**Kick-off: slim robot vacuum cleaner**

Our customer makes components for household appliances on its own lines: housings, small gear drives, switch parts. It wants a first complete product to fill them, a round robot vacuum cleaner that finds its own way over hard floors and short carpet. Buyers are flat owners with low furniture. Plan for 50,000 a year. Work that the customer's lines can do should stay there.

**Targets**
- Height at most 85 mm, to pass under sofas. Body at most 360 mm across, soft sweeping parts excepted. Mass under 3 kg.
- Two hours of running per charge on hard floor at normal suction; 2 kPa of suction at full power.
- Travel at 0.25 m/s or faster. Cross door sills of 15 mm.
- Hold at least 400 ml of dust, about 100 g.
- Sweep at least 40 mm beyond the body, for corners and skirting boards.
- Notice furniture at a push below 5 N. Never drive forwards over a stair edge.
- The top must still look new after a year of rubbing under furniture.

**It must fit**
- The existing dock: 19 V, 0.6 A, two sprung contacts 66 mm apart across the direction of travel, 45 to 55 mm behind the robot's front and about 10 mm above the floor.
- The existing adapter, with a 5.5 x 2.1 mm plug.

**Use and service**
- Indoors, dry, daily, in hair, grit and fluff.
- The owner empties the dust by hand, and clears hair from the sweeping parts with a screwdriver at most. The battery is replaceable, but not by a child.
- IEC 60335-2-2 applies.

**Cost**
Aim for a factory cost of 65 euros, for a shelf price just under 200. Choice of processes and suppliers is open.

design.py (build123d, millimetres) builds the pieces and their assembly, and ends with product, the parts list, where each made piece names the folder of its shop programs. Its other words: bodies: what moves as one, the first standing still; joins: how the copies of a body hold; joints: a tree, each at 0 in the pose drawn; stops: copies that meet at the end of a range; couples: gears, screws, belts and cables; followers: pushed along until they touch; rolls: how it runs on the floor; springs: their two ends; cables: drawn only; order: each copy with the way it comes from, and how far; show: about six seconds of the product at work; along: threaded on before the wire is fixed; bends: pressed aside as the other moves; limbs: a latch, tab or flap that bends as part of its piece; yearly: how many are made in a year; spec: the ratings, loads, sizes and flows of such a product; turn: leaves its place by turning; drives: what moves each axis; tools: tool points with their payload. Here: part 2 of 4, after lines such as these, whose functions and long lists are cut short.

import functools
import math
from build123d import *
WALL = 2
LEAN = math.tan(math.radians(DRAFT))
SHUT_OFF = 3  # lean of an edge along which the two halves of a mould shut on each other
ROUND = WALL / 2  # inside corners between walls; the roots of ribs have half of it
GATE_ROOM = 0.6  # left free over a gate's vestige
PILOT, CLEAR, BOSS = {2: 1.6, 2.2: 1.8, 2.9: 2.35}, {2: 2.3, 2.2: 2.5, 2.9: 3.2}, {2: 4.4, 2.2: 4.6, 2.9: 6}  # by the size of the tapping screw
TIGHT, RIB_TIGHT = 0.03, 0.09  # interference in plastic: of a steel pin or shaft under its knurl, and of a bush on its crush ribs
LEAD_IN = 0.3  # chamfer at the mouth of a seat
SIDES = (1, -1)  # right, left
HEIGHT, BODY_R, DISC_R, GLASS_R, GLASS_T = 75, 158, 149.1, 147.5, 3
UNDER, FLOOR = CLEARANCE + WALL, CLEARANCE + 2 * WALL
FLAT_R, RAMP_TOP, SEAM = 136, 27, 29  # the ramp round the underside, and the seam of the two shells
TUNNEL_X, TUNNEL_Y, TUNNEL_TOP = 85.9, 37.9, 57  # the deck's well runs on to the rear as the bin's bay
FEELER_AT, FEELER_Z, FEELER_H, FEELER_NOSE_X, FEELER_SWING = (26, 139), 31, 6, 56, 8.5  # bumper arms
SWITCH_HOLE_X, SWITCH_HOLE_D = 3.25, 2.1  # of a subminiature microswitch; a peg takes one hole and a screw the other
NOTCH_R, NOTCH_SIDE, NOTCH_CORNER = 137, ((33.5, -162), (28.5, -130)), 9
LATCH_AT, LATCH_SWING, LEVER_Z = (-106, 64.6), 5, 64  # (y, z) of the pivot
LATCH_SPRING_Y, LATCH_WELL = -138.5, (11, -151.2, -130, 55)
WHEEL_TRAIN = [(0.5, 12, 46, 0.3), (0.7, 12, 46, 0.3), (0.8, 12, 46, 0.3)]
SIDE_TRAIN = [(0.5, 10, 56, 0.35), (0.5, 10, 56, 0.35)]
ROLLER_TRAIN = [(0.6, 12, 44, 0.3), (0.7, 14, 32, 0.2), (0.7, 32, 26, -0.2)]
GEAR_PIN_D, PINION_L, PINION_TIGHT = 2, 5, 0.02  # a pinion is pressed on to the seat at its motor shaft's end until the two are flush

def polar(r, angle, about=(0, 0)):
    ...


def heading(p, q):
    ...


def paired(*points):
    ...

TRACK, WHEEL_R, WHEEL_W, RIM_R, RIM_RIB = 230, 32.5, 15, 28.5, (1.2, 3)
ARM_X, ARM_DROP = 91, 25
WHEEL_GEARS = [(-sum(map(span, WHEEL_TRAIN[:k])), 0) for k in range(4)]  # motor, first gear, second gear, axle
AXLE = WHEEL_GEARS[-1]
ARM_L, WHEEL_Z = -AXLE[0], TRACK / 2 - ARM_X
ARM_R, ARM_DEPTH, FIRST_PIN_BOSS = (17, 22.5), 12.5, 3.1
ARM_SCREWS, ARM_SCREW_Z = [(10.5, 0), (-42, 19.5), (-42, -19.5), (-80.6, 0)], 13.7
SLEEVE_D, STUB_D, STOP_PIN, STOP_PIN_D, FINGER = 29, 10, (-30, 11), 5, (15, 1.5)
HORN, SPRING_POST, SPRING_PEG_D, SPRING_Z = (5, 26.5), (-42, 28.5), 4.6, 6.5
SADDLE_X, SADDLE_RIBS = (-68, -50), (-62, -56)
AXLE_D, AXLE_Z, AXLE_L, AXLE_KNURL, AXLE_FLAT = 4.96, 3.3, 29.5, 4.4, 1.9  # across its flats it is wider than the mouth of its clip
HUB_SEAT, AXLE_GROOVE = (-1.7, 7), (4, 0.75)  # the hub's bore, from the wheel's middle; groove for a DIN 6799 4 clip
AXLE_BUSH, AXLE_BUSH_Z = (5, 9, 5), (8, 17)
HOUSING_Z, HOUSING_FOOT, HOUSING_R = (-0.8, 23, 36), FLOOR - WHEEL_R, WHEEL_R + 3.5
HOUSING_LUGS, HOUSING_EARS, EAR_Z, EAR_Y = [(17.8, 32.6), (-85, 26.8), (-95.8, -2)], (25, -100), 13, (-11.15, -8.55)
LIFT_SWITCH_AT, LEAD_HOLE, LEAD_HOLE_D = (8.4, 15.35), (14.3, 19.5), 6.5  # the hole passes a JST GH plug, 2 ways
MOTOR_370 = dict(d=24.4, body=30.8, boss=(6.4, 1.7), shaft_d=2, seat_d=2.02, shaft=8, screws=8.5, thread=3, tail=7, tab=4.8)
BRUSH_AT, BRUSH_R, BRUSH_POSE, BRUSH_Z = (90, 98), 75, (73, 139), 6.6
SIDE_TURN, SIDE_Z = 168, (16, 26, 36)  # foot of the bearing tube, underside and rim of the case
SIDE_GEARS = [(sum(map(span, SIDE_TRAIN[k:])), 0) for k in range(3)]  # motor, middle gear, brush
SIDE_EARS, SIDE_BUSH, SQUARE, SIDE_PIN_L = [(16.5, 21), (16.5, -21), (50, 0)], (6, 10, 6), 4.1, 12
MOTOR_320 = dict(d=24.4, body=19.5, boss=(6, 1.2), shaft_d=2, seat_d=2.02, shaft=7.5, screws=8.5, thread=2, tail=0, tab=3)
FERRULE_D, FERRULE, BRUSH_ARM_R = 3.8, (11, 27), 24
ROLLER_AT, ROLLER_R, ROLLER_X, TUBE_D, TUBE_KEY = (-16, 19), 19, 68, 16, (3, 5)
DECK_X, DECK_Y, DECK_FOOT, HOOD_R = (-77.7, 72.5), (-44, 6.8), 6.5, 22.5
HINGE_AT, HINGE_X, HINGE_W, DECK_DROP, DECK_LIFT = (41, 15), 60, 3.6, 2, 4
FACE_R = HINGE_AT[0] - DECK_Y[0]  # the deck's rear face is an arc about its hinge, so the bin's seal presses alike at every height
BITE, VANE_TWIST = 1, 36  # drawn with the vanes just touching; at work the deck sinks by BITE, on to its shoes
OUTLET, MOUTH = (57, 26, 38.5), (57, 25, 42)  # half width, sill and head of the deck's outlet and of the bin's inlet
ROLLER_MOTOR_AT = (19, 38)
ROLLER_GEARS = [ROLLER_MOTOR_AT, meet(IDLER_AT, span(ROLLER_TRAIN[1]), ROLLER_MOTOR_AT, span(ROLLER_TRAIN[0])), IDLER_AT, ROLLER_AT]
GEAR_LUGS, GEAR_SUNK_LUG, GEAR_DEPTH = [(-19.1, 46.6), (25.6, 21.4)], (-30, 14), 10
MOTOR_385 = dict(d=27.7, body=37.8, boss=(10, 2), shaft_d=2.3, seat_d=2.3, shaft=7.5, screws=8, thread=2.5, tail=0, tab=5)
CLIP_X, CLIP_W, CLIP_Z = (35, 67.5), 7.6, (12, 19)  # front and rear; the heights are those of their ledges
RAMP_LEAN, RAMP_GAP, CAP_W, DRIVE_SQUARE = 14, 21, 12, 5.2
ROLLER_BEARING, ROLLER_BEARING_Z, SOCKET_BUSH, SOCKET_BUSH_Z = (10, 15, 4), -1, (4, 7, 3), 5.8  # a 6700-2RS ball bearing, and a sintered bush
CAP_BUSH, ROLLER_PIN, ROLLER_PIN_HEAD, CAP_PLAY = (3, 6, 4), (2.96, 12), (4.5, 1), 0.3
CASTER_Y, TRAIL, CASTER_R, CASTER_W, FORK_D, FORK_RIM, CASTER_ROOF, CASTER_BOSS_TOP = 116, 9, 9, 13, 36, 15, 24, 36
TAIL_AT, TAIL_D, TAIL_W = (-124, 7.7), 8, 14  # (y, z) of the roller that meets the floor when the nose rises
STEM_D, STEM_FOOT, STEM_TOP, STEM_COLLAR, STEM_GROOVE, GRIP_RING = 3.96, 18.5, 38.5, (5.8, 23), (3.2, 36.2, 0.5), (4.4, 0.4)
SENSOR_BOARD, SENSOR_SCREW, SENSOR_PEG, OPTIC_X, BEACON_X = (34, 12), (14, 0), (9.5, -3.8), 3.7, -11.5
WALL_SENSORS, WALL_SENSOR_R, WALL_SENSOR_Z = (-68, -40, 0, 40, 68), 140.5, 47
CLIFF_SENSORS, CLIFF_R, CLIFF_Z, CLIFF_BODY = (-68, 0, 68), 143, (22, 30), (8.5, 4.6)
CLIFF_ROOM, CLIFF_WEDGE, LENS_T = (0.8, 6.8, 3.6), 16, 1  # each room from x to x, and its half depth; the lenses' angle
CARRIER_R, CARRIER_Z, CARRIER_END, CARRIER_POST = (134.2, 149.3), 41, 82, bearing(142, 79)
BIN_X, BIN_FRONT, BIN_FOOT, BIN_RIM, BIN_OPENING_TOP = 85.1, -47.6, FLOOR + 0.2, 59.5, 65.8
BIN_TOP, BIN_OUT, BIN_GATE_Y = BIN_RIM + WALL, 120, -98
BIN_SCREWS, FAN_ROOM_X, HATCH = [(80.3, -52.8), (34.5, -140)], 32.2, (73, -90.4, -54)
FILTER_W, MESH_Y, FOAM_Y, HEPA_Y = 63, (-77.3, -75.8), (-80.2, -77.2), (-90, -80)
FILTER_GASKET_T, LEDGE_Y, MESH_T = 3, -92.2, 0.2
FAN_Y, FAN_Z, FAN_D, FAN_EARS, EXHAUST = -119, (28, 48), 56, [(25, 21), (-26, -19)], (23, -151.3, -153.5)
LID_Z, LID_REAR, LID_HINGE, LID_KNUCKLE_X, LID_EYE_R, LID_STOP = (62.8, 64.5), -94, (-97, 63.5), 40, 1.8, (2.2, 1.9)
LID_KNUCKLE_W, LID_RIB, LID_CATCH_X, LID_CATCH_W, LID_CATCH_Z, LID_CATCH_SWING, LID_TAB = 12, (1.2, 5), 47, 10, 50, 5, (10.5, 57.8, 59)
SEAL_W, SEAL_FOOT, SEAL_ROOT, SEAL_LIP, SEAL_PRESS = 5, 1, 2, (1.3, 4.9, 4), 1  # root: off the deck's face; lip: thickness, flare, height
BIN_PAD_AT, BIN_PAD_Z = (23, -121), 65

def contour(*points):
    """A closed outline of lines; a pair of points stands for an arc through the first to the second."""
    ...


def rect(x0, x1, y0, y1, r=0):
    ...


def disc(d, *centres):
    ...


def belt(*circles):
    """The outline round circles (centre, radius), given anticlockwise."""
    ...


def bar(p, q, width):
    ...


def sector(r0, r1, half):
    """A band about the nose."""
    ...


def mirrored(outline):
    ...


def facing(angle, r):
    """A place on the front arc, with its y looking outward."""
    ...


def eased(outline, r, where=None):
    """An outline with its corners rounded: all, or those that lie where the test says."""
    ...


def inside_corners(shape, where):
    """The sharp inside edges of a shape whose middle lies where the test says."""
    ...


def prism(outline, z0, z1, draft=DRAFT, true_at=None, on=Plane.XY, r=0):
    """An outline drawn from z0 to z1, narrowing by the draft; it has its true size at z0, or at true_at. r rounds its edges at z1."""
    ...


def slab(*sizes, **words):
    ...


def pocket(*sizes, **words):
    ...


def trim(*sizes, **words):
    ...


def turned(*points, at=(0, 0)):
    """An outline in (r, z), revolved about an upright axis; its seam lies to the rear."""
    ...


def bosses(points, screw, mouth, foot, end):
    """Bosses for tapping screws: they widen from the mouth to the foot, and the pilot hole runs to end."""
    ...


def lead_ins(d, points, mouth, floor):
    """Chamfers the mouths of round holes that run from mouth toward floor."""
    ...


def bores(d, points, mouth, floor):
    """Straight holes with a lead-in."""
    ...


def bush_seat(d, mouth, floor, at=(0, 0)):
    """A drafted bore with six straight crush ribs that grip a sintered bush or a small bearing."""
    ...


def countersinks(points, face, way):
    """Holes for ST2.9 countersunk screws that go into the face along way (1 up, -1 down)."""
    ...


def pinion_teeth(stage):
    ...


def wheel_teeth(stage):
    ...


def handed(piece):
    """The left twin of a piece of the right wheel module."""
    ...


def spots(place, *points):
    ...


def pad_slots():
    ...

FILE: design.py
def make_sensor_carrier():
    top, posts = CARRIER_Z + WALL, paired(FEELER_AT, CARRIER_POST)
    with BuildPart() as carrier:
        slab(sector(*CARRIER_R, CARRIER_END) - rect(-ARM_X - 27.3, ARM_X + 27.3, 0, ARM_L + 22.5), CARRIER_Z, top)
        slab(sector(CARRIER_R[1] - 1.6, CARRIER_R[1], CARRIER_END), top, WALL_SENSOR_Z + 8, true_at=CARRIER_Z)
        slab(disc(9.4, *paired(FEELER_AT)), CARRIER_Z, FEELER_Z + FEELER_H / 2 + 0.2)  # collars, which keep the bumper arms down
        fillet(inside_corners(carrier.part, lambda p: True), ROUND)
        pocket(disc(6.3, *paired(FEELER_AT)), FEELER_Z, CARRIER_Z)
        for angle in WALL_SENSORS:
            place = facing(angle, WALL_SENSOR_R)
            for x, width in ((OPTIC_X, 4.6), (-OPTIC_X, 4.6), (BEACON_X, 7)):
                pocket(place * rect(x - width / 2, x + width / 2, 5, 12), WALL_SENSOR_Z + 8, WALL_SENSOR_Z + 1)
            slab(place * rect(-16, -14.6, -5, 7), top, WALL_SENSOR_Z)
            slab(place * disc(3.6, SENSOR_PEG), top, WALL_SENSOR_Z)
            slab(place * disc(1.85, SENSOR_PEG), WALL_SENSOR_Z, WALL_SENSOR_Z + 2, 0)
            bosses(spots(place, SENSOR_SCREW), 2.2, WALL_SENSOR_Z, top, CARRIER_Z)
        fillet(inside_corners(carrier.part, lambda p: abs(p.Z - top) < 0.01), ROUND / 2)
        pocket(disc(CLEAR[2.9], *posts), CARRIER_Z, top, 0)
    return carrier.part


def make_cliff_holder():
    (x, y), (foot, top), (x0, x1, depth) = CLIFF_BODY, CLIFF_Z, CLIFF_ROOM
    with BuildPart() as holder:
        slab(rect(-x, x, -y, y, 1), top - WALL, foot)
        slab(rect(-x - 1, SENSOR_SCREW[0] + 3, -y - 1, y + 1, 1.5), top - WALL, top, 0)
        pocket(mirrored(rect(x0, x1, -depth, depth, 1)), top, foot)  # one room for the emitter, one for the receiver
        slab(rect(-x0, x0, 0.2 - y, y - 0.2), foot, foot - LENS_T, 0)  # keeps the light of one lens from the other
        pocket(disc(CLEAR[2.2], SENSOR_SCREW), top - WALL, top, 0)
        slab(disc(1.85, SENSOR_PEG), top, top + 2, 0)
    return holder.part


def make_cliff_lens():
    """A prism that turns the beam 9 degrees toward its neighbour's, so that the two cross on the floor."""
    (x, y), (x0, x1, depth) = CLIFF_BODY, CLIFF_ROOM
    wedge = contour((x0, 0), (x1, 0), (x1, 0.2), (x0, 0.2 + (x1 - x0) * math.tan(math.radians(CLIFF_WEDGE))))
    with BuildPart() as lens:
        slab(wedge, -y, y, 0, on=Plane.XZ)
        trim(rect(x0 + 0.2, x1 - 0.2, 0.2 - depth, depth - 0.2, 1), 0, 3, 0)
        slab(rect(x0 + 0.1, x - 0.1, 0.1 - y, y - 0.1, 0.8), -LENS_T, 0, 0)
    return lens.part


# ---------------------------------------------------------------- wheel module

def arm_outline(inset=0):
    return belt(((0, 0), ARM_R[0] - inset), (AXLE, ARM_R[1] - inset))


def arm_lobes():
    return arm_outline() + disc(BOSS[2.2] + 1.6, *ARM_SCREWS[1:])


def make_right_arm_case():
    motor = MOTOR_370
    with BuildPart() as case:
        slab(arm_lobes(), ARM_DEPTH, 0, r=ROUND)
        pocket(arm_outline(WALL), ARM_DEPTH, WALL, r=ROUND)
        bosses(ARM_SCREWS, 2.2, ARM_DEPTH, WALL - 0.5, WALL)
        slab(belt(((0, 8), 9), (HORN, 4)) - arm_outline(1), ARM_DEPTH - 2.5, ARM_DEPTH, 0)  # horn for the spring
        slab(disc(SPRING_PEG_D, HORN), ARM_DEPTH - 2.5, 0, true_at=SPRING_Z)
        slab(disc(SLEEVE_D + 2.4), 0, HOUSING_Z[0] + 0.15, 0)  # thrust collar
        slab(disc(SLEEVE_D), 0, -4)
        pocket(disc(motor["d"] + 0.5), -4, 0, r=ROUND)
        slab(disc(STOP_PIN_D, STOP_PIN), 0, -2.7, 0)  # ends the wheel's drop
        pocket(disc(2, STOP_PIN), -2.7, 0, 0)
        slab(disc(4.4, WHEEL_GEARS[1]), WALL, FIRST_PIN_BOSS, 0)
        slab(disc(4.4, WHEEL_GEARS[2]), 0, -0.5, 0)  # floor of the second pin's seat
        pocket(disc(motor["boss"][0] + 0.1) + disc(3.3, (0, motor["screws"]), (0, -motor["screws"])), 0, WALL, 0)
        for at, top in zip(WHEEL_GEARS[1:3], (FIRST_PIN_BOSS, WALL)):
            bores(GEAR_PIN_D - TIGHT, [at], top, 0.2)
    return case.part


def make_right_arm_lid():
    top, (bore, seat, length), (inner, outer) = ARM_DEPTH + WALL, AXLE_BUSH, AXLE_BUSH_Z
    wall = HOUSING_Z[1] - WALL
    with BuildPart() as lid:
        slab(arm_lobes(), ARM_DEPTH, top, 0)
        slab(arm_outline(WALL + 0.15), ARM_DEPTH, ARM_DEPTH - 1, 17)  # lap joint, tapered to lead in
        pocket(arm_outline(WALL + 1.35) + disc(BOSS[2.2] + 0.5, *ARM_SCREWS), ARM_DEPTH, ARM_DEPTH - 1, 0)
        slab(disc(seat + 3.2, AXLE), ARM_DEPTH, inner, 1)
        slab(disc(seat + 3.7, AXLE), top, outer + length, 1)
        pocket(disc(bore + 2, AXLE), inner, outer + length, true_at=outer)
        bush_seat(seat, inner, inner + length, AXLE)
        bush_seat(seat, outer + length, outer, AXLE)
        slab(disc(STUB_D + 2), top, wall - 0.2, 1)
        slab(disc(STUB_D), wall - 0.2, HOUSING_Z[1])
        pocket(disc(STUB_D - 3.4), HOUSING_Z[1], top, 1)
        slab(disc(3, FINGER), top, top + 5.4, true_at=top + 3.6)  # trips the lift switch in the last 2 degrees of the drop
        slab(disc(4.4, *WHEEL_GEARS[1:3]), top, top + 0.8, 0)  # caps over the gears' pins
        bores(GEAR_PIN_D + 0.03, WHEEL_GEARS[1:3], ARM_DEPTH, top - 0.25)
        pocket(disc(CLEAR[2.2], *ARM_SCREWS), ARM_DEPTH, top, 0)
        pocket(disc(4.6, *ARM_SCREWS), top, ARM_SCREW_Z, 0)
    return lid.part


def housing_outline(deep, inset=0):
    """Round the tyre alone (deep), or round tyre and arm; both run on below the floor."""
    tyre, foot = (AXLE, HOUSING_R - inset), HOUSING_FOOT - 30
    rear = ((AXLE[0] - WHEEL_R + 6.5, foot), 10 - inset)
    front = [((-26.5, foot), 10 - inset), ((-26.5, -8), 10 - inset)] if deep else [((5, foot), 16 - inset), ((5, 19.8), 16 - inset)]
    return belt(*front, tyre, rear)


def housing_form(inset=0):
    (z0, z1, z2), r = HOUSING_Z, ROUND + WALL - inset
    return prism(housing_outline(False, inset), z0, z1 - inset, r=r) + prism(housing_outline(True, inset), z0, z2 - inset, r=r)


def ear_holes():
    return prism(disc(CLEAR[2.9], *[(x, EAR_Z) for x in HOUSING_EARS]), -EAR_Y[0] + 1, -EAR_Y[1] - 1, 0, on=Plane.XZ)


def below_foot():
    return prism(rect(-120, 40, -100, HOUSING_FOOT), HOUSING_Z[0], HOUSING_Z[2], true_at=HOUSING_Z[2])


def ramp_relief():
    """The corner of the housing's foot that gives way to the pan's ramp."""
    return prism(contour((HOUSING_FOOT - 1, 15), (HOUSING_FOOT + 3, HOUSING_Z[1]), (HOUSING_FOOT - 1, HOUSING_Z[1])), 12, 24, 0, on=Plane.YZ)


def make_right_wheel_housing():
    z0, z1, _ = HOUSING_Z
    with BuildPart() as housing:
        add(housing_form())
        slab(rect(HOUSING_EARS[1] - 4, HOUSING_EARS[0] + 4, *EAR_Y), z0, EAR_Z + 4)
        fillet(inside_corners(housing.part, lambda p: p.Z < EAR_Z), ROUND)  # roots of the ears
        slab(disc(BOSS[2.9], *HOUSING_LUGS), z0, z0 + 9)
        add(housing_form(WALL), mode=Mode.SUBTRACT)
        add([below_foot(), ramp_relief()], mode=Mode.SUBTRACT)
        pocket(disc(PILOT[2.9], *HOUSING_LUGS), z0, z0 + 8.1)
        bores(STUB_D + 0.2, [(0, 0)], z1 - WALL, z1)
        x, y = LIFT_SWITCH_AT
        slab(disc(SWITCH_HOLE_D - 0.15, (x - SWITCH_HOLE_X, y)), z1 - WALL, z1 - WALL - 3, 0)
        slab(disc(BOSS[2], (x + SWITCH_HOLE_X, y)), z1, z1 + 3.6)
        pocket(disc(PILOT[2], (x + SWITCH_HOLE_X, y)), z1 - WALL, z1 + 2.8)
        add(ear_holes(), mode=Mode.SUBTRACT)
    return housing.part


def make_right_wheel_plate():
    top, tip = HOUSING_Z[0], ARM_DEPTH - 0.5
    r, start = math.hypot(*STOP_PIN), heading((0, 0), STOP_PIN)
    a, b, half = start - 2, start + ARM_DROP - math.degrees(0.18 / r), STOP_PIN_D / 2 + 0.2
    saddle = (housing_outline(False, WALL + 0.1) - arm_outline(LEAN * (ARM_DEPTH - top))) & rect(*SADDLE_X, 0, 60)
    cores = (housing_outline(False, WALL + 1.7) - arm_outline(-1.6)) & rect(SADDLE_X[0] + 1.3, SADDLE_X[1] - 1.3, 0, 60)
    with BuildPart() as plate:
        slab((housing_outline(False) & rect(-120, 40, HOUSING_FOOT, 60)) + disc(BOSS[2.9] + 1, *HOUSING_LUGS), top - WALL, top, 0)
        pocket(contour((HOUSING_FOOT, top - WALL), (HOUSING_FOOT + ROUND, top - WALL), (HOUSING_FOOT, top - WALL + ROUND)), -120, 40, 0, on=Plane.YZ)  # clears the round root of the deck's well
        slab(disc(SLEEVE_D + 4), top - WALL, top - 3, 0)
        bores(SLEEVE_D + 0.25, [(0, 0)], top, top - 3)
        pocket(disc(LEAD_HOLE_D, LEAD_HOLE), top - 3, top, 0)
        slot = contour(polar(r + half, a), (polar(r + half, (a + b) / 2), polar(r + half, b)), (polar(half, b + 90, polar(r, b)), polar(r - half, b)),
                       (polar(r - half, (a + b) / 2), polar(r - half, a)), (polar(half, a - 90, polar(r, a)), polar(r + half, a)))
        pocket(slot, top - WALL, top, 0)  # its lower end stops the arm's drop
        slab(saddle, top, tip)  # the arm lands here, over its axle, and the housing's roof backs it
        pocket(cores - [rect(x - 0.6, x + 0.6, 0, 60) for x in SADDLE_RIBS], tip, top)
        slab(disc(SPRING_PEG_D + 3, SPRING_POST), top, SPRING_Z - 3.5)
        slab(bar(SPRING_POST, polar(26, heading(SPRING_POST, HORN), SPRING_POST), 1.6), top, SPRING_Z - 3.7)  # rib against the spring's pull
        slab(disc(SPRING_PEG_D, SPRING_POST), SPRING_Z - 3.5, SPRING_Z + 7, true_at=SPRING_Z)
        pocket(disc(3.2, SPRING_POST), top - WALL, top + 1.5)
        countersinks(HOUSING_LUGS, top - WALL, 1)
    return plate.part


def make_left_arm_case():
    return handed(make_right_arm_case())


def make_left_arm_lid():
    return handed(make_right_arm_lid())


def make_left_wheel_housing():
    return handed(make_right_wheel_housing())


def make_left_wheel_plate():
    return handed(make_right_wheel_plate())


def make_pinion(stage, motor):
    with BuildPart() as pinion:
        slab(pinion_teeth(stage), 0, PINION_L, 0)
        bores(motor["seat_d"] - PINION_TIGHT, [(0, 0)], PINION_L, 0)
    return pinion.part


def make_wheel_pinion():
    return make_pinion(WHEEL_TRAIN[0], MOTOR_370)


def make_side_pinion():
    return make_pinion(SIDE_TRAIN[0], MOTOR_320)


def make_roller_pinion():
    return make_pinion(ROLLER_TRAIN[0], MOTOR_385)


def root_diameter(stage):
    return stage[0] * (stage[2] - 2.5 - 2 * stage[3])


def make_cluster(large, large_z, small, small_z, hub_z):
    """A wheel and the next stage's pinion in one, loose on a steel pin. Each pair of heights starts on the side away from the pinion."""
    with BuildPart() as gear:
        slab(wheel_teeth(large), *large_z, 0)
        slab(pinion_teeth(small), *small_z, 0)
        slab(disc(4.4), hub_z, large_z[0], 0)
        pocket(disc(root_diameter(large) - 3.6) - disc(4.4), large_z[0], large_z[1] - math.copysign(1.8, large_z[1] - large_z[0]), 0)
        bores(GEAR_PIN_D + 0.1, [(0, 0)], hub_z, small_z[1])
        lead_ins(GEAR_PIN_D + 0.1, [(0, 0)], small_z[1], hub_z)
    return gear.part


def make_first_gear():
    return make_cluster(WHEEL_TRAIN[0], (3.5, 7), WHEEL_TRAIN[1], (7, ARM_DEPTH - 0.2), FIRST_PIN_BOSS + 0.2)


def make_second_gear():
    return make_cluster(WHEEL_TRAIN[1], (11.8, 8), WHEEL_TRAIN[2], (8, WALL + 0.2), ARM_DEPTH - 0.2)


def make_axle_gear():
    z0, z1 = 2.5, 7.5
    with BuildPart() as gear:
        slab(wheel_teeth(WHEEL_TRAIN[2]), z0, z1, 0)
        spokes = [Rot(0, 0, a) * rect(-20, 20, -0.7, 0.7) for a in (0, 60, 120)]
        pocket(disc(root_diameter(WHEEL_TRAIN[2]) - 4.4) - disc(10) - spokes, z1, z0 + WALL, 0)
        slab(disc(8.6), z1, AXLE_BUSH_Z[0] - 0.15, 0)
        bores(AXLE_D - TIGHT, [(0, 0)], AXLE_BUSH_Z[0] - 0.15, AXLE_Z)  # the axle is pressed on to its floor
        pocket(disc(2.5), AXLE_Z, z0, 0)
    return gear.part


AXLE_SHOULDER, AXLE_CLIP = (WHEEL_Z + z - AXLE_Z for z in HUB_SEAT)


def make_axle():
    r, (groove, width) = AXLE_D / 2, AXLE_GROOVE
    with BuildPart() as axle:
        add(turned((0, 0), (r - 0.3, 0), (r, 0.3), (r, AXLE_CLIP), (groove / 2, AXLE_CLIP), (groove / 2, AXLE_CLIP + width), (r, AXLE_CLIP + width), (r, AXLE_L - 0.3), (r - 0.3, AXLE_L), (0, AXLE_L)))
        pocket(mirrored(rect(AXLE_FLAT, 5, -5, 5)), AXLE_SHOULDER, AXLE_L, 0)  # two flats drive the hub
    return axle.part


def rim():
    """The tyre is moulded round it: the rib locks it sideways, and six keys drive it."""
    half, (height, width) = WHEEL_W / 2, RIM_RIB
    keys = [Rot(0, 0, a) * rect(RIM_R - 1, RIM_R + 0.8, -1, 1) for a in range(0, 360, 60)]
    with BuildPart() as ring:
        slab(disc(2 * (RIM_R + height)), -width / 2, width / 2, 0)
        for way in (1, -1):
            slab(disc(2 * RIM_R), 0, way * half)
        fillet(inside_corners(ring.part, lambda p: True), ROUND / 2)
        for way in (1, -1):
            slab(Sketch([key.face() for key in keys]), 0, way * half)
    return ring.part


def make_hub():
    half, (seat, face) = WHEEL_W / 2, HUB_SEAT
    bore = disc(AXLE_D + 0.04) - mirrored(rect(AXLE_FLAT + 0.02, 5, -5, 5))
    with BuildPart() as hub:
        add(rim())
        spokes = [Rot(0, 0, a) * rect(-30, 30, -0.7, 0.7) for a in (0, 60, 120)]
        pocket(disc(2 * RIM_R - 3.6), -half, seat)
        pocket(eased(disc(2 * RIM_R - 3.6 - 2 * LEAN * (seat + half)) - disc(9.4) - spokes, ROUND + 0.3), seat, half - 2.6, r=ROUND)
        pocket(disc(19), half, face, 0)  # room for the clip
        pocket(bore, seat, face, 0)
        pocket(bore, seat, seat + LEAD_IN, 45, true_at=seat + LEAD_IN)
    return hub.part


def make_tyre():
    half, blocks = WHEEL_W / 2, 24
    with BuildPart() as tyre:
        for way in (1, -1):  # two rows of blocks, staggered
            grooves = [Rot(0, 0, 360 * (k + 0.5 + way / 4) / blocks) * rect(WHEEL_R - 1.4, WHEEL_R + 1, -1.2, 1.2) for k in range(blocks)]
            slab(disc(2 * WHEEL_R) - grooves, 0, way * half)
        add(rim(), mode=Mode.SUBTRACT)
    return tyre.part


# ---------------------------------------------------------------- side brush and its drive

def side_outline(inset=0):
    return belt((SIDE_GEARS[2], 17.3 - inset), (SIDE_GEARS[1], 17.32 - inset), (SIDE_GEARS[0], 13.5 - inset), (SIDE_GEARS[1], 17.32 - inset))


def side_flange():
    return side_outline() + [bar(SIDE_GEARS[1], ear, 7) for ear in SIDE_EARS]


def make_side_case():
    tube, under, rim = SIDE_Z
    bore, seat, length = SIDE_BUSH
    with BuildPart() as case:
        slab(side_outline(), rim - WALL, under, true_at=rim, r=ROUND + WALL)
        slab(side_flange(), rim, rim - WALL)
        pocket(side_outline(WALL), rim, under + WALL, r=ROUND)
        slab(disc(14), under, tube)
        fillet(inside_corners(case.part, lambda p: abs(p.Z - under) < 0.01), ROUND)
        slab(disc(4.4, SIDE_GEARS[1]), under, under - 1, 0)  # floor of the pin's seat
        bush_seat(seat, tube, tube + length)
        pocket(disc(bore + 2.6), tube + length, under)
        pocket(disc(bore + 1.4), under, under + WALL, 0)
        bores(GEAR_PIN_D - TIGHT, [SIDE_GEARS[1]], under + WALL, under)
        pocket(disc(CLEAR[2.9], *SIDE_EARS), rim - WALL, rim, 0)
    return case.part


def make_side_lid():
    rim, motor, (x, _) = SIDE_Z[2], MOTOR_320, SIDE_GEARS[0]
    screws, pin_top = [(x, way * motor["screws"]) for way in (1, -1)], SIDE_Z[1] + SIDE_PIN_L
    with BuildPart() as lid:
        slab(side_flange(), rim, rim + WALL, 0)
        slab(side_outline(WALL + 0.15), rim, rim - 1, 17)  # lap joint, tapered to lead in
        pocket(side_outline(WALL + 1.35) + rect(8, 26, -20, 20) + disc(5, *screws), rim, rim - 1, 0)
        slab(disc(4.6, *SIDE_GEARS[1:]), rim + WALL, rim + WALL + 1.4, 0)  # caps over the pins
        pocket(disc(motor["boss"][0] + 0.1, (x, 0)) + disc(2.3, *screws) + disc(CLEAR[2.9], *SIDE_EARS), rim, rim + WALL, 0)
        bores(GEAR_PIN_D + 0.03, [SIDE_GEARS[1]], rim, pin_top + 0.1)
        bores(GEAR_PIN_D + 0.08, [SIDE_GEARS[2]], rim, pin_top + 0.4)  # upper bearing of the brush's shaft
    return lid.part


def make_side_gear():
    return make_cluster(SIDE_TRAIN[0], (35.4, 32.5), SIDE_TRAIN[1], (32.5, SIDE_Z[1] + WALL + 0.2), SIDE_Z[2] - 0.2)


def make_brush_gear():
    tube, under, _ = SIDE_Z
    z0, z1, shoulder = under + WALL + 0.5, 32, tube - 1
    with BuildPart() as gear:
        slab(wheel_teeth(SIDE_TRAIN[1]), z0, z1, 0)
        slab(disc(9), z0, z0 - 0.4, 0)
        slab(disc(SIDE_BUSH[0] + 0.3), z0, tube + SIDE_BUSH[2] + 0.3)
        slab(disc(SIDE_BUSH[0] - 0.08), tube + SIDE_BUSH[2] + 0.3, shoulder, 0)  # journal, without draft
        slab(rect(-SQUARE / 2, SQUARE / 2, -SQUARE / 2, SQUARE / 2, 0.6), shoulder, shoulder - 5)
        pocket(disc(root_diameter(SIDE_TRAIN[1]) - 3.6) - disc(6), z1, z0 + 1.8, 0)
        bores(GEAR_PIN_D - TIGHT, [(0, 0)], z1, under)  # for the steel pin that runs in the lid
        pocket(disc(1.5), under, tube + 3.5)
        pocket(disc(PILOT[2.2]), shoulder - 5, tube + 2)
    return gear.part

def make_brush_hub():
    neck = SIDE_Z[0] - 1
    with BuildPart() as hub:
        add(turned((7, 4), (9, 4), (10, BRUSH_Z), (9, 9.2), (4.6, 9.3), (4.5, neck), (0, neck), (0, 7.7), (6.9, 7.7)))
        for angle in (0, 120, 240):
            along = Plane(Rot(0, 0, angle) * Plane.YZ.location)
            slab(disc(5.4, (0, BRUSH_Z)), 8, BRUSH_ARM_R, on=along)
            pocket(disc(FERRULE_D, (0, BRUSH_Z)), FERRULE[0], BRUSH_ARM_R, 0, on=along)
        pocket(rect(-SQUARE / 2 - 0.05, SQUARE / 2 + 0.05, -SQUARE / 2 - 0.05, SQUARE / 2 + 0.05, 0.5), neck, neck - 5 - GATE_ROOM)  # it seats on the shaft's shoulder, clear of the square's end
        pocket(disc(CLEAR[2.2]), 7.7, neck - 5, 0)
    return hub.part


def tuft_root():
    return prism(disc(FERRULE_D, (0, BRUSH_Z)), *FERRULE, 0, on=Plane.YZ)


def make_tuft():
    """Nylon bristles, fused together at the root, that fan out and slope to the floor."""
    roots = [(0, 0), *(polar(0.78, a) for a in range(0, 360, 60)), *(polar(1.5, a) for a in range(9, 369, 36))]
    with BuildPart() as tuft:
        add(tuft_root())
        add([Solid.extrude(Face(Wire.make_circle(0.34, Plane.YZ.offset(FERRULE[1]).shift_origin((FERRULE[1], u, BRUSH_Z + v)))), (BRUSH_R - FERRULE[1] - abs(u), 4 * u, 1.8 - BRUSH_Z - 0.05 * v)) for u, v in roots])
    return tuft.part


def make_felt_washer():
    with BuildPart() as washer:
        slab(disc(13) - disc(SIDE_BUSH[0]), 0, 1, 0)
    return washer.part


# ---------------------------------------------------------------- roller deck

def on_face(z, inset=0):
    """The point (y, z) of the deck's rear face, or so far behind its skin."""
    return polar(FACE_R - inset, 180 - math.degrees(math.asin((z - HINGE_AT[1]) / (FACE_R - inset))), HINGE_AT)


def hood_section(inset=0):
    """Across the roller, in (y, z); the walls lean both ways from the parting, and the roof falls toward the outlet."""
    (y, z), r, (_, sill, head) = ROLLER_AT, HOOD_R - inset, OUTLET
    rear, front = DECK_Y[0] + inset, DECK_Y[1] - inset
    crown = [(y + r, z), (polar(r, 45, ROLLER_AT), (y, z + r))]
    if inset:
        return contour((rear, DECK_FOOT), (front, DECK_FOOT), *crown, on_face(head + 0.3, inset), on_face(sill, inset))
    return contour((rear + 0.05, DECK_FOOT), (front - 0.08, DECK_FOOT), (front, UNDER), *crown, on_face(head + 0.3 + WALL), (on_face(sill), (rear, HINGE_AT[1])), (rear - 0.03, UNDER))


def hood_room():
    """Its corners are round at the closed end, and where the roof meets the rear wall."""
    room = (prism(hood_section(WALL), *DECK_X, 0, on=Plane.YZ) & prism(rect(DECK_X[0] + WALL, DECK_X[1] + 5, -50, 50), DECK_FOOT, ROLLER_AT[1] + HOOD_R)).solid()
    corner = on_face(OUTLET[2] + 0.3, WALL)
    return room.fillet(ROUND, [edge for edge in room.edges() if edge.center().X < DECK_X[0] + WALL + 1 and edge.center().Z > DECK_FOOT + 1 or math.dist(tuple(edge.center())[1:], corner) < 0.01])


def hinge_holes():
    return [prism(disc(3 - TIGHT, HINGE_AT), side * (HINGE_X - 3), side * 120, 0, on=Plane.YZ) for side in SIDES]


def gear_screw_holes():
    return prism(disc(CLEAR[2.9], *GEAR_LUGS), DECK_X[1] - 3, DECK_X[1], 0, on=Plane.YZ)


def cap_notch():
    y, z = ROLLER_AT
    return prism(rect(y - CAP_W / 2 - 0.1, y + CAP_W / 2 + 0.1, DECK_FOOT, z + CAP_W / 2 + 0.05), DECK_X[0], DECK_X[0] + 3, 0, on=Plane.YZ)


def mouth(sizes, y0, y1):
    return prism(rect(-sizes[0], *sizes, 3), -y0, -y1, 0, on=Plane.XZ)


def outlet_room(back=-70):
    """The deck's outlet; the sharp edge at its head is broken."""
    (x, _, head), (y, _) = OUTLET, on_face(OUTLET[2])
    chamfer = contour((back, head - 1), (y + 0.5, head - 1), (y + 0.5, head), (y - 0.3, head + 0.8), (back, head + 0.8))
    return mouth(OUTLET, back, DECK_Y[0] + 7) + prism(chamfer, 2 - x, x - 2, 0, on=Plane.YZ)


def make_deck():
    (left, right), (rear, front), (hy, hz), roof = DECK_X, DECK_Y, HINGE_AT, ROLLER_AT[1] + HOOD_R
    (y, z), (front_x, rear_x), half = GEAR_LUGS[1], CLIP_X, CLIP_W / 2
    crest_y, crest_z = polar(FACE_R, heading(HINGE_AT, on_face(TUNNEL_TOP - WALL)) + DECK_LIFT, HINGE_AT)
    crest = contour(on_face(roof - 1.5), (crest_y + 1.4, roof - 1.5), polar(1.3, DECK_LIFT, (crest_y, crest_z)), (crest_y, crest_z), (on_face(roof), on_face(roof - 1.5)))
    arm = rect(HINGE_X - HINGE_W / 2, HINGE_X + HINGE_W / 2, front - 1, hy + 3.2) + rect(HINGE_X - 4.5, HINGE_X + 4.5, front - 1.5, front - 0.3)
    loop = rect(front_x - half - 2, front_x + half + 2, front - 1, front + 7.9) - rect(front_x - half - 0.4, front_x + half + 0.4, front - 1, front + 5.9)
    with BuildPart() as deck:
        slab(hood_section(), left, right, 0, on=Plane.YZ)
        add(prism(crest, -90, 90, 0, on=Plane.YZ) & prism(rect(-MOUTH[0] - SEAL_W - 2, MOUTH[0] + SEAL_W + 2, -50, 0), roof - 2, TUNNEL_TOP))  # the seal's face runs up here; its top meets the well's roof
        fillet(inside_corners(deck.part, lambda p: abs(p.X) < 1), ROUND)
        ears = belt((GEAR_LUGS[0], 3.6), ((GEAR_LUGS[0][0] - 8, roof - 4), 3), ((GEAR_LUGS[0][0] + 8, roof - 5), 3))
        ears += contour((0, UNDER), (y + 3.9, UNDER), (y + 3.7, z), (polar(3.7, 55, (y, z)), polar(3.7, 110, (y, z))), (y - 8, z), (0, z))
        add(prism(ears, right - 3, right, 0, on=Plane.YZ) & prism(rect(right - 2.4, right + 5, -50, 50), UNDER, 55))  # flange for the gear case
        slab(mirrored(eased(arm, WALL, lambda p: abs(p.X - HINGE_X) < HINGE_W and p.Y < front)), UNDER, hz + 3.2)  # arms, with round roots
        slab(mirrored(loop), CLIP_Z[0], CLIP_Z[0] - 2.8, 0)  # loops for the guard's front clips
        slab(mirrored(loop & rect(0, 90, 0, front + 5.9)), CLIP_Z[0], CLIP_Z[0] + 3, 0)
        slab(mirrored(rect(rear_x - half, rear_x + half, rear - 1.05, rear + 0.8)), UNDER, CLIP_Z[1])  # ledges for its rear hooks
        add([hood_room(), outlet_room(), cap_notch(), gear_screw_holes(), *hinge_holes()], mode=Mode.SUBTRACT)
    return deck.part


def gear_outline(inset=0):
    return belt(*[(centre, r - inset) for centre, r in zip((ROLLER_GEARS[k] for k in (3, 1, 0, 2)), (12.5, 16.4, 14.6, 14.4))])


ROLLER_MOTOR_TURN = heading(*ROLLER_GEARS[:2]) + 90
ROLLER_MOTOR_SCREWS = [polar(way * MOTOR_385["screws"], ROLLER_MOTOR_TURN, ROLLER_MOTOR_AT) for way in (1, -1)]


def make_gear_plate():
    (_, seat, width), floor = ROLLER_BEARING, ROLLER_BEARING_Z
    with BuildPart() as plate:
        slab(gear_outline() + hood_section() + disc(7, *GEAR_LUGS), -WALL, 0, 0)
        slab(disc(seat + 3.6, ROLLER_AT), 0, floor + width, 0)
        bush_seat(seat, floor + width, floor, ROLLER_AT)
        pocket(disc(seat - 1.6, ROLLER_AT) + disc(MOTOR_385["boss"][0] + 0.1, ROLLER_MOTOR_AT) + disc(2.8, *ROLLER_MOTOR_SCREWS) + disc(CLEAR[2.9], *GEAR_LUGS), -WALL, 0, 0)
        bores(GEAR_PIN_D - TIGHT, ROLLER_GEARS[1:3], 0, -WALL)
        countersinks([GEAR_SUNK_LUG], -WALL, 1)
    return plate.part


def make_gear_cover():
    lugs, inner, (_, seat, length) = [*GEAR_LUGS, GEAR_SUNK_LUG], GEAR_DEPTH - 1.8, SOCKET_BUSH
    with BuildPart() as cover:
        slab(gear_outline() + disc(BOSS[2.9] + 0.4, *lugs), 0, GEAR_DEPTH)
        pocket(gear_outline(1.8), 0, inner)
        pocket(disc(PILOT[2.9], *lugs), 0, GEAR_DEPTH)
        slab(disc(seat + 3, ROLLER_AT), inner, SOCKET_BUSH_Z, 0)
        bush_seat(seat, SOCKET_BUSH_Z, SOCKET_BUSH_Z + length, ROLLER_AT)
        bores(GEAR_PIN_D + 0.03, ROLLER_GEARS[1:3], inner, GEAR_DEPTH)
    return cover.part


def make_roller_gear():
    return make_cluster(ROLLER_TRAIN[0], (0.6, 3.5), ROLLER_TRAIN[1], (3.5, 8), 0.2)


def make_idler():
    with BuildPart() as idler:
        slab(wheel_teeth(ROLLER_TRAIN[1]), 4, 7.7, 0)
        pocket(disc(root_diameter(ROLLER_TRAIN[1]) - 3.6) - disc(4), 7.7, 5.8, 0)
        slab(disc(4), 4, 0.2)
        slab(disc(4), 7.7, 8, 0)
        bores(GEAR_PIN_D + 0.1, [(0, 0)], 0.2, 8)
    return idler.part


def make_socket_gear():
    (bore, _, width), (journal, bush_d, length), end = ROLLER_BEARING, SOCKET_BUSH, -WALL - 0.3
    shoulder, dish, half = ROLLER_BEARING_Z + width, SOCKET_BUSH_Z - 0.3, DRIVE_SQUARE / 2 + 0.1
    r, tip, socket = (bore + TIGHT) / 2, SOCKET_BUSH_Z + length - GATE_ROOM, rect(-half, half, -half, half, 0.5)
    with BuildPart() as gear:
        slab(wheel_teeth(ROLLER_TRAIN[2]), 4, 7.7, 0)
        pocket(disc(bush_d + 4), 7.7, dish, 0)
        add(turned((0, end), (r - LEAD_IN, end), (r, end + LEAD_IN), (r, shoulder), (r + 0.7, shoulder), (r + 0.7, dish), (journal / 2 - 0.03, dish),
                   (journal / 2 - 0.03, tip - LEAD_IN), (journal / 2 - 0.03 - LEAD_IN, tip), (0, tip)))
        pocket(socket, end, shoulder)  # takes the roller's square
        pocket(socket, end, end + LEAD_IN, 45, true_at=end + LEAD_IN)
    return gear.part


def make_roller_tube():
    width, depth = TUBE_KEY
    with BuildPart() as tube:
        slab(disc(TUBE_D) - disc(TUBE_D - 2), -ROLLER_X, ROLLER_X, 0)
        pocket(bar((0, ROLLER_X - depth + width / 2), (0, ROLLER_X + width), width), TUBE_D / 2 - 2, TUBE_D, 0, on=Plane.YZ)  # keyway
    return tube.part


def make_vanes(twist):
    """Six helical blades on a sleeve."""
    blade = contour((8.6, -2.2), polar(ROLLER_R, 5), polar(ROLLER_R, 8.6), (8.6, 0.2))
    with BuildPart() as vanes:
        slab(disc(TUBE_D + 3), 0, ROLLER_X, 0)
        with PolarLocations(0, 6):
            add(Solid.extrude_linear_with_rotation(blade.face(), (0, 0, 0), (0, 0, ROLLER_X), twist))
        pocket(disc(TUBE_D + 0.04), 0, ROLLER_X, 0)
    return vanes.part


def make_right_vanes():
    """The two halves form a V whose outer ends lead, and sweep the dirt to the middle."""
    return make_vanes(-VANE_TWIST)


def make_left_vanes():
    return make_vanes(VANE_TWIST)


def roller_plug():
    """A plug for the tube, with a flat flange that keeps hair from the bearing."""
    r = TUBE_D / 2 - 1.08
    return turned((0, 1.5), (12, 1.5), (12, 0), (r, 0), (r, -3), (r - 0.25, -6), (r - 1.8, -6), (r - 1.9, 0), (0, 0))


def make_drive_end():
    width, depth = TUBE_KEY
    with BuildPart() as end:
        add(roller_plug())
        slab(rect(TUBE_D / 2 - 2, TUBE_D / 2 - 0.2, 0.06 - width / 2, width / 2 - 0.06), 0, width / 2 - depth)  # key
        slab(disc(9), 1.5, 4, 0)
        slab(rect(-DRIVE_SQUARE / 2, DRIVE_SQUARE / 2, -DRIVE_SQUARE / 2, DRIVE_SQUARE / 2, 0.6), 4, 8.5)
        chamfer(end.faces().sort_by(Axis.Z)[-1].edges(), LEAD_IN)
        pocket(disc(2.6), 0, 6.8)
    return end.part


def make_idle_end():
    d, length = ROLLER_PIN
    floor = -ROLLER_X - CAP_X + CAP_BUSH[2] + CAP_PLAY - length
    with BuildPart() as end:
        add(roller_plug())
        slab(disc(6.4), 0, floor - 1.2)
        bores(d - TIGHT, [(0, 0)], 1.5, floor)
    return end.part


def make_bearing_cap():
    """The head of the roller's pin is shut in behind the bush, and keeps the cap on the roller."""
    (_, seat, length), (head, height), half = CAP_BUSH, ROLLER_PIN_HEAD, CAP_W / 2
    floor = length + height + 2 * CAP_PLAY
    with BuildPart() as cap:
        slab(rect(-half, half, -half, half, 3), 0, 10, true_at=6.6)
        bush_seat(seat, 0, length)
        pocket(disc(head + 0.5), length, floor, 0)
        pocket(rect(WALL - half, half - WALL, WALL - half, half - WALL, 1), 10, floor + WALL, 0)
    return cap.part


def ramp_y(z):
    lean = math.radians(RAMP_LEAN)
    return ROLLER_AT[0] - RAMP_GAP / math.cos(lean) - (z - ROLLER_AT[1]) * math.tan(lean)


def ramp_span():
    return prism(rect(DECK_X[0] + 2.6, DECK_X[1] - 0.4, -60, 0), DECK_FOOT - WALL, OUTLET[1], SHUT_OFF, true_at=DECK_FOOT)


def under_ramp():
    """The slot in the guard's frame, and the wedge over it up to the ramp's head."""
    foot, sill = DECK_FOOT - WALL, OUTLET[1]
    head = ramp_y(sill) - 1.8
    wedge = contour((ramp_y(foot) - 1.8, foot), (head, sill), (head - (sill - foot) * math.tan(math.radians(SHUT_OFF)), foot))
    return prism(wedge, -90, 90, 0, on=Plane.YZ) & ramp_span()


def clips(wall, *points):
    """A section, given out from the deck's front (1) or rear (-1) wall, at both of that wall's clips."""
    x, place = CLIP_X[wall < 0], lambda p: (DECK_Y[wall > 0] + wall * p[0], p[1])
    section = contour(*[tuple(map(place, p)) if isinstance(p[0], tuple) else place(p) for p in points])
    return prism(section, -90, 90, 0, on=Plane.YZ) & prism(mirrored(rect(x - CLIP_W / 2, x + CLIP_W / 2, -60, 20)), DECK_FOOT - WALL, OUTLET[1], SHUT_OFF, true_at=CLIP_Z[0])


CLIP_SEATS, CLIP_BEND_Z = [z + 0.05 for z in CLIP_Z], 20


def hook_windows():
    return clips(-1, (-0.6, DECK_FOOT - WALL), (1.45, DECK_FOOT - WALL), (1.25, CLIP_SEATS[1]), (0.2, CLIP_SEATS[1]))


def make_guard():
    """Square barbs hold it. Its two front clips are U-springs: their tabs are pinched toward the roller, and it swings off the rear hooks."""
    (left, right), (rear, front), foot, (y, z), sill = DECK_X, DECK_Y, DECK_FOOT - WALL, ROLLER_AT, OUTLET[1]
    (barb, hook), bend = CLIP_SEATS, CLIP_BEND_Z
    shoe = contour((y - 12, foot), (y - 3, BITE), (y + 3, BITE), (y + 18, foot))
    with BuildPart() as guard:
        slab(contour((rear - 3, foot), (front + 7, foot), (front + 10, DECK_FOOT - 0.6), (front + 10, DECK_FOOT), (rear - 3, DECK_FOOT)), left - 4.6, right + WALL, 0, on=Plane.YZ)
        pocket(rect(-ROLLER_X - 1.5, ROLLER_X + 1.5, ramp_y(foot) - 1, y + 17), foot, DECK_FOOT, 0)
        pocket(mirrored(rect(CLIP_X[0] - 7, CLIP_X[0] + 7, front + 1.7, front + 11)), foot, DECK_FOOT, 0)  # finger notches, whose sides fend sills off the tabs
        add(under_ramp(), mode=Mode.SUBTRACT)
        add(prism(contour((ramp_y(foot), foot), (ramp_y(sill), sill), (ramp_y(sill) - 1.8, sill), (ramp_y(foot) - 1.8, foot)), -90, 90, 0, on=Plane.YZ) & ramp_span())
        add(prism(shoe, -90, 90, 0, on=Plane.YZ) & prism(mirrored(rect(ROLLER_X + 2, ROLLER_X + 4.4, -50, 10)), foot, BITE))
        slab(rect(left + 0.2, left + 2, y - CAP_W / 2 + 0.1, y + CAP_W / 2 - 0.1), DECK_FOOT, z - CAP_W / 2 - 0.03)  # under the bearing cap
        slab(rect(left - 4.4, left - 2.55, y - CAP_W / 2, y + CAP_W / 2), DECK_FOOT, z + 3)  # behind it
        add(clips(1, (0.15, foot), (0.35, bend), ((3, bend + 2.65), (5.65, bend)), (5.7, barb + 3), (6.7, barb + 0.4), (6.7, barb), (5.7, barb), (5.6, foot + 0.5), (4.4, foot + 0.5),
                  (4.2, bend), ((3, bend + 1.2), (1.8, bend)), (1.7, DECK_FOOT), (1.7, foot)))
        add(clips(-1, (1.45, foot), (2.9, foot), (2.5, hook + 3.4), (1.4, hook + 3.4), (0.2, hook + 0.6), (0.2, hook), (1.25, hook)))
        add(hook_windows(), mode=Mode.SUBTRACT)
    return guard.part


def make_lip():
    with BuildPart() as lip:
        slab(rect(-ROLLER_X, ROLLER_X, 0, 12, 0.5), 0, 1, 0)
    return lip.part


# ---------------------------------------------------------------- caster and tail roller

def caster_pin_holes():
    return [prism(disc(3 - TIGHT, (-TRAIL, CASTER_R)), side * (CASTER_W / 2 - 1), side * 60, 0, on=Plane.YZ) for side in SIDES]


def make_caster_fork():
    r, top, rim, inner = FORK_D / 2, STEM_COLLAR[1], FORK_RIM, CASTER_W / 2 + 0.4
    with BuildPart() as fork:
        add(turned((r - 1.6, rim), (r, rim), (r - 0.15, top - 3.5), ((r - 1.1, top - 1.3), (r - 3.5, top - 0.3)), (4.2, top - 0.3), (4.2, top), (0, top), (0, STEM_FOOT),
                   (3.8, STEM_FOOT), (3.9, top - 2.1), (r - 3.4, top - 2.1), (r - 1.75, top - 3.8)))
        side = belt(((-TRAIL, CASTER_R), 4), ((3, top), 3), ((-10.4, top), 3))
        add(prism(side, -12, 12, 0, on=Plane.YZ) & prism(mirrored(rect(inner, inner + 2.6, -16, 16)), top - 1.5, 0, true_at=CASTER_R))  # cheeks
        bores(STEM_D - TIGHT, [(0, 0)], top, STEM_FOOT)
        add(caster_pin_holes(), mode=Mode.SUBTRACT)
    return fork.part


def make_caster_roller():
    r, half = CASTER_R, CASTER_W / 2
    with BuildPart() as roller:
        add(turned((1.56, 0), (1.64, half), (3.2, half), (3.3, 0.9), (r - 2.4, 0.9), (r - 2.3, half - 0.4), (r - 1.1, half - 0.4), ((r, 0), (r - 1.1, 0.4 - half)),
                   (r - 2.3, 0.4 - half), (r - 2.4, -0.9), (3.3, -0.9), (3.2, -half), (1.64, -half)))
    return roller.part


def make_caster_stem():
    r, (collar, seat), (groove, z, width) = STEM_D / 2, STEM_COLLAR, STEM_GROOVE
    with BuildPart() as stem:
        add(turned((0, STEM_FOOT), (r - 0.3, STEM_FOOT), (r, STEM_FOOT + 0.3), (r, seat), (collar / 2, seat), (collar / 2, CASTER_ROOF), (r, CASTER_ROOF),
                   (r, z), (groove / 2, z), (groove / 2, z + width), (r, z + width), (r, STEM_TOP - 0.3), (r - 0.3, STEM_TOP), (0, STEM_TOP)))
    return stem.part


def make_tail_roller():
    r, half = TAIL_D / 2, TAIL_W / 2
    with BuildPart() as roller:
        add(turned((1.08, 0), (1.2, half), (r - 0.6, half), ((r, 0), (r - 0.6, -half)), (1.2, -half)))
    return roller.part


# ---------------------------------------------------------------- bin

def bin_round():
    """The body's ramp and skirt, which the bin's rear wall carries on."""
    corner = FLAT_R + (BIN_FOOT - UNDER) * (BODY_R - FLAT_R) / (RAMP_TOP - UNDER)
    return turned((0, BIN_FOOT), (corner, BIN_FOOT), (BODY_R, RAMP_TOP), (BODY_R - LEAN * (BIN_RIM - RAMP_TOP), BIN_RIM), (0, BIN_RIM))


def grille():
    slots = Sketch([rect(side * 0.8, side * (EXHAUST[0] - 3), z - 1, z + 1, 0.9).face() for side in SIDES for z in (32.4, 36.1, 39.9, 43.6)])
    return prism(slots, BODY_R + 2, -EXHAUST[2] - 1, 1, true_at=-EXHAUST[2], on=Plane.XZ)


FAN_SCREWS = [(x, FAN_Y + y) for x, y in FAN_EARS]


def bin_room(plan):
    """A room of the bin, with round corners; its rear follows the ramp and the skirt."""
    floor = BIN_FOOT + WALL
    room = (prism(plan, BIN_RIM, BIN_FOOT) & turned((0, floor), (138.6, floor), (155.3, 27.6), (155.7, BIN_RIM), (0, BIN_RIM))).solid()
    return room.fillet(ROUND, [edge for edge in room.edges() if edge.center().Z < BIN_RIM - 1 and len([face for face in room.faces() if edge in face.edges()]) == 2])


def make_bin():
    floor, x, (x0, y0) = BIN_FOOT + WALL, FAN_ROOM_X, BIN_SCREWS[0]
    blocks = mirrored(rect(x0 - 2.6, BIN_X, y0 - 2.6, BIN_FRONT))  # these tie the front bosses to the walls; the rear ones lie in the fan room's
    with BuildPart() as tub:
        add(bin_round())
        trim(rect(-BIN_X, BIN_X, -170, 0), BIN_RIM, BIN_FOOT, r=ROUND + WALL)
        trim(rect(-90, 90, -170, BIN_FRONT), BIN_RIM, BIN_FOOT, 0, r=ROUND + WALL)
        add(bin_room(rect(WALL - BIN_X, BIN_X - WALL, -170, BIN_FRONT - WALL) - rect(-x - 1.5, x + 1.5, -170, MESH_Y[1] + 1.9) - blocks), mode=Mode.SUBTRACT)  # for the dust
        add(bin_room(rect(-x, x, -170, LEDGE_Y - 1.4)), mode=Mode.SUBTRACT)  # for the fan
        pocket(rect(-x, x, LEDGE_Y, MESH_Y[1] + 0.5) + rect(2.7 - x, x - 2.7, MESH_Y[1], MESH_Y[1] + 5), BIN_RIM, floor)  # the filters' slot, square like their frames and gasket
        pocket(rect(4 - x, x - 4, LEDGE_Y - 3, LEDGE_Y + 2), BIN_RIM, floor + 3.5)  # way to the fan, over the sill behind the filter's gasket
        add(prism(rect(-EXHAUST[0] - 1, EXHAUST[0] + 1, -170, EXHAUST[2]), floor - 1, BIN_RIM, true_at=sum(FAN_Z) / 2) & bin_round())  # flat face for the fan's gasket
        bosses(paired(*BIN_SCREWS), 2.9, BIN_RIM, floor - 1, BIN_RIM - 8.4)
        bosses(FAN_SCREWS, 2.9, FAN_Z[0], floor - 1, FAN_Z[0] - 9)
        add(bin_round(), mode=Mode.INTERSECT)
        slab(mirrored(rect(x, x + 1.5, HATCH[1] + 0.2, MESH_Y[1] + 1.9)), BIN_RIM, BIN_TOP, 0)
        pocket(disc(2.8, *paired(*BIN_SCREWS)), BIN_FOOT, BIN_RIM - 10, true_at=BIN_RIM - 10)
        barb = contour((BIN_FRONT, LID_CATCH_Z), (BIN_FRONT + 1.1, LID_CATCH_Z), (BIN_FRONT + 1.1, LID_CATCH_Z + 0.3), (BIN_FRONT, LID_CATCH_Z + 3))
        for side in SIDES:
            slab(barb, side * LID_CATCH_X - LID_CATCH_W / 2, side * LID_CATCH_X + LID_CATCH_W / 2, 0, on=Plane.YZ)
        add([mouth(MOUTH, BIN_FRONT, BIN_FRONT - 3), grille()], mode=Mode.SUBTRACT)
    return tub.part


def lid_pin_holes(d):
    return [prism(disc(d, LID_HINGE), side * (LID_KNUCKLE_X - LID_KNUCKLE_W / 2 - 5), side * 120, 0, on=Plane.YZ) for side in SIDES]


def latch_pin_holes(d):
    return [prism(disc(d, LATCH_AT), side * 3, side * 120, 0, on=Plane.YZ) for side in SIDES]


def make_bin_cover():
    r, (wx, wy0, wy1, wz), (hy, hz), (px, py) = BODY_R - LEAN * (BIN_RIM - RAMP_TOP), LATCH_WELL, LID_HINGE, BIN_PAD_AT
    sides, k, half = rect(-BIN_X, BIN_X, -170, BIN_FRONT), LID_KNUCKLE_X, LID_KNUCKLE_W / 2
    with BuildPart() as cover:
        slab(disc(2 * r), BIN_RIM, BIN_TOP, 0)
        slab(disc(2 * r) - disc(2 * r - 3.6), BIN_TOP, BIN_OPENING_TOP - 0.4)  # upstand under the rear rim
        slab(mirrored(rect(px - 10.6, px + 10.6, py - 12, py + 12, 2)), BIN_TOP, BIN_PAD_Z)  # stands for the contact pads
        fillet(inside_corners(cover.part, lambda p: True), ROUND)
        trim(sides, BIN_RIM, BIN_OPENING_TOP)
        pocket(rect(-NOTCH_SIDE[0][0], NOTCH_SIDE[0][0], -170, -145), BIN_OPENING_TOP, BIN_TOP, true_at=BIN_TOP)  # for the latch
        pocket(rect(-HATCH[0], *HATCH, 3), BIN_RIM, BIN_TOP, 0)
        pocket(mirrored(rect(px - 8.8, px + 8.8, py - 10.2, py + 10.2, 1)), BIN_RIM, BIN_PAD_Z - WALL, r=ROUND / 2)
        pocket(mirrored(pad_slots().moved(Pos(px, py))), BIN_PAD_Z - WALL, BIN_PAD_Z, 0)
        slab(rect(-wx - 1.8, wx + 1.8, wy0 - 1.8, wy1 + 1.8, 3.3), BIN_RIM, wz - WALL, r=ROUND + 1.8)  # well under the latch
        fillet(inside_corners(cover.part, lambda p: abs(p.Z - BIN_RIM) < 0.01), ROUND / 2)
        pocket(rect(-wx, wx, wy0, wy1, 1.5), BIN_TOP, wz, r=ROUND)
        slab(disc(6.2, (0, LATCH_SPRING_Y)) - disc(3.8, (0, LATCH_SPRING_Y)), wz, wz + 2, 0)  # spring seat
        slab(mirrored(rect(7.3, 10, LATCH_AT[0] - 2.8, LATCH_AT[0] + 2.8, 1)), BIN_TOP, LATCH_AT[1] + 2.7)
        fork = rect(k - half - 4, k + half + 4, hy - LID_STOP[0] - 2.2, hy + 2) - rect(k - half - 0.3, k + half + 0.3, hy - LID_STOP[0], hy + 3)
        slab(mirrored(fork), BIN_TOP, hz + LID_STOP[1], true_at=hz + LID_STOP[1])  # the lid's hinges; their backs stop it when open
        add([*lid_pin_holes(1.5 - TIGHT), *latch_pin_holes(2 - TIGHT)], mode=Mode.SUBTRACT)
        countersinks(paired(*BIN_SCREWS), BIN_TOP, -1)
    return cover.part


LID_SWING = round(180 - heading((0, 0), LID_STOP) - math.degrees(math.asin(LID_EYE_R / math.hypot(*LID_STOP))), 1)


def catches(*points):
    """A section, given ahead of the bin's front wall, at both of the lid's catches."""
    spans = mirrored(rect(LID_CATCH_X - LID_CATCH_W / 2, LID_CATCH_X + LID_CATCH_W / 2, -60, -30))
    return prism(contour(*[(BIN_FRONT + out, z) for out, z in points]), -90, 90, 0, on=Plane.YZ) & prism(spans, LID_Z[1], LID_CATCH_Z - 3, SHUT_OFF, true_at=LID_TAB[2])


def catch_windows():
    return catches((0.45, LID_CATCH_Z - 0.03), (1.3, LID_CATCH_Z - 0.03), (1.45, LID_Z[1]), (-0.35, LID_Z[1]))


def make_bin_lid():
    (under, top), (hy, hz), k, catch = LID_Z, LID_HINGE, LID_KNUCKLE_X, LID_CATCH_Z - 0.03
    (x, y0, y1), (rib, depth), (reach, tab_foot, tab_top), front = HATCH, LID_RIB, LID_TAB, BIN_FRONT - 0.2
    rooms = mirrored(rect(k + rib / 2, x - 1.5 - rib, y0 + 1.8 + rib, y1 - 1.5 - rib)) + rect(rib / 2 - k, k - rib / 2, MESH_Y[1] + 3 + rib, y1 - 1.5 - rib)
    ribs = rect(1.5 - x, x - 1.5, y0 + 1.8, y1 - 1.5, 1.5) - rooms - rect(rib / 2 - k, k - rib / 2, y0, MESH_Y[1] + 3)
    with BuildPart() as lid:
        slab(rect(1 - BIN_X, BIN_X - 1, LID_REAR, front, 3), under, top, 0)
        pocket(contour((front - 2.5, top), (front, top - 0.7), (front, top)), -90, 90, 0, on=Plane.YZ)  # leads in under the top shell
        slab(mirrored(rect(LID_CATCH_X - LID_CATCH_W / 2 - 3, LID_CATCH_X + LID_CATCH_W / 2 + 3, front - 3, BIN_FRONT + 2.8, 1)), under, top, 0)
        slab(ribs, under, under - depth)  # they hang in the hatch, and keep the lid flat on its gasket
        for y in (sum(MESH_Y) / 2, sum(FOAM_Y) / 2 - 0.3):  # hold mesh and foam down
            slab(rect(-FILTER_W / 2, FILTER_W / 2, y - rib, y), under, BIN_TOP + 0.2, 0)
        neck = disc(2 * LID_EYE_R, LID_HINGE) + contour((hy, hz - LID_EYE_R), (LID_REAR + 0.3, under), (LID_REAR + 28, under), (LID_REAR + 28, top), (LID_REAR + 10, hz + LID_EYE_R), (hy, hz + LID_EYE_R))
        for side in SIDES:
            slab(neck, side * k - LID_KNUCKLE_W / 2, side * k + LID_KNUCKLE_W / 2, 0, on=Plane.YZ)
        add(catches((1.4, under), (2.8, under), (2.86, tab_top), (reach, tab_top), (reach, tab_top - 0.6), (reach - 1.5, tab_foot), (2.8, tab_foot),  # a thumb under the tab frees the hook
                    (2.6, catch - 2.6), (1.5, catch - 2.6), (0.45, catch - 0.2), (0.45, catch), (1.3, catch)))
        add([catch_windows(), *lid_pin_holes(1.62)], mode=Mode.SUBTRACT)
    return lid.part


def lid_gasket_outline():
    """Round the hatch; its rear strip is wider where it lies on the HEPA filter."""
    x, y0, y1 = HATCH
    return rect(-x - 3.3, x + 3.3, y0 - 3.3, y1 + 3.3, 3) - (rect(-x, x, y0, y1, 3) - rect(-FAN_ROOM_X - 3, FAN_ROOM_X + 3, -100, HEPA_Y[0] + 4, 1))


def make_lid_gasket():
    with BuildPart() as gasket:
        slab(lid_gasket_outline(), 0, 2, 0)
    return gasket.part


def round_mouth(out):
    x, z0, z1 = MOUTH
    return rect(-x - out, x + out, z0 - out, z1 + out, 3 + out)


def seal_sections(wall):
    """Of the passage through the inlet seal, or with a wall of its outside: a collar up to a plane that lies along the deck's face, and a flare from there."""
    (_, flare, height), middle = SEAL_LIP, sum(MOUTH[1:]) / 2
    y, _ = on_face(middle, -SEAL_ROOT)
    root = Pos(0, middle, y - BIN_FRONT) * Rot(180 - heading(HINGE_AT, (y, middle)), 0, 0) * Pos(0, -middle)
    return [round_mouth(1.6 * wall), root * round_mouth(wall), root * Pos(0, 0, height) * round_mouth(wall + flare)]


def make_inlet_seal():
    """A thin lip of 30 Shore A that wipes the deck's face with under 1 N, so that the deck can float."""
    with BuildPart() as seal:
        slab(round_mouth(SEAL_W), 0, SEAL_FOOT, 0)
        loft(seal_sections(SEAL_LIP[0]), ruled=True)
        loft(seal_sections(0), ruled=True, mode=Mode.SUBTRACT)
        pocket(disc(2 * (FACE_R - SEAL_PRESS), (HINGE_AT[1], HINGE_AT[0] - BIN_FRONT)), -90, 90, 0, on=Plane.YZ)
    return seal.part


def make_filter_gasket():
    """A U round the rear of the HEPA filter; the lid's gasket closes the fourth side."""
    x, top = FILTER_W / 2 + 0.1, BIN_RIM - BIN_FOOT - WALL
    with BuildPart() as gasket:
        slab(rect(-x, x, 0, top) - rect(3.3 - x, x - 3.3, 3.3, top), 0, FILTER_GASKET_T, 0)
    return gasket.part


def make_fan_gasket():
    x, half = EXHAUST[0], (FAN_Z[1] - FAN_Z[0]) / 2
    with BuildPart() as gasket:
        slab(rect(-x, x, -half, half, 1) - rect(3 - x, x - 3, 3 - half, half - 3, 1), 0, 3, 0)
    return gasket.part


def make_flap():
    x, z0, z1 = MOUTH
    with BuildPart() as flap:
        slab(rect(-x - 3, x + 3, z0 - z1 - 2, 8, 2), 0, 0.5, 0)
    return flap.part


FILTER_H = BIN_TOP - BIN_FOOT - WALL
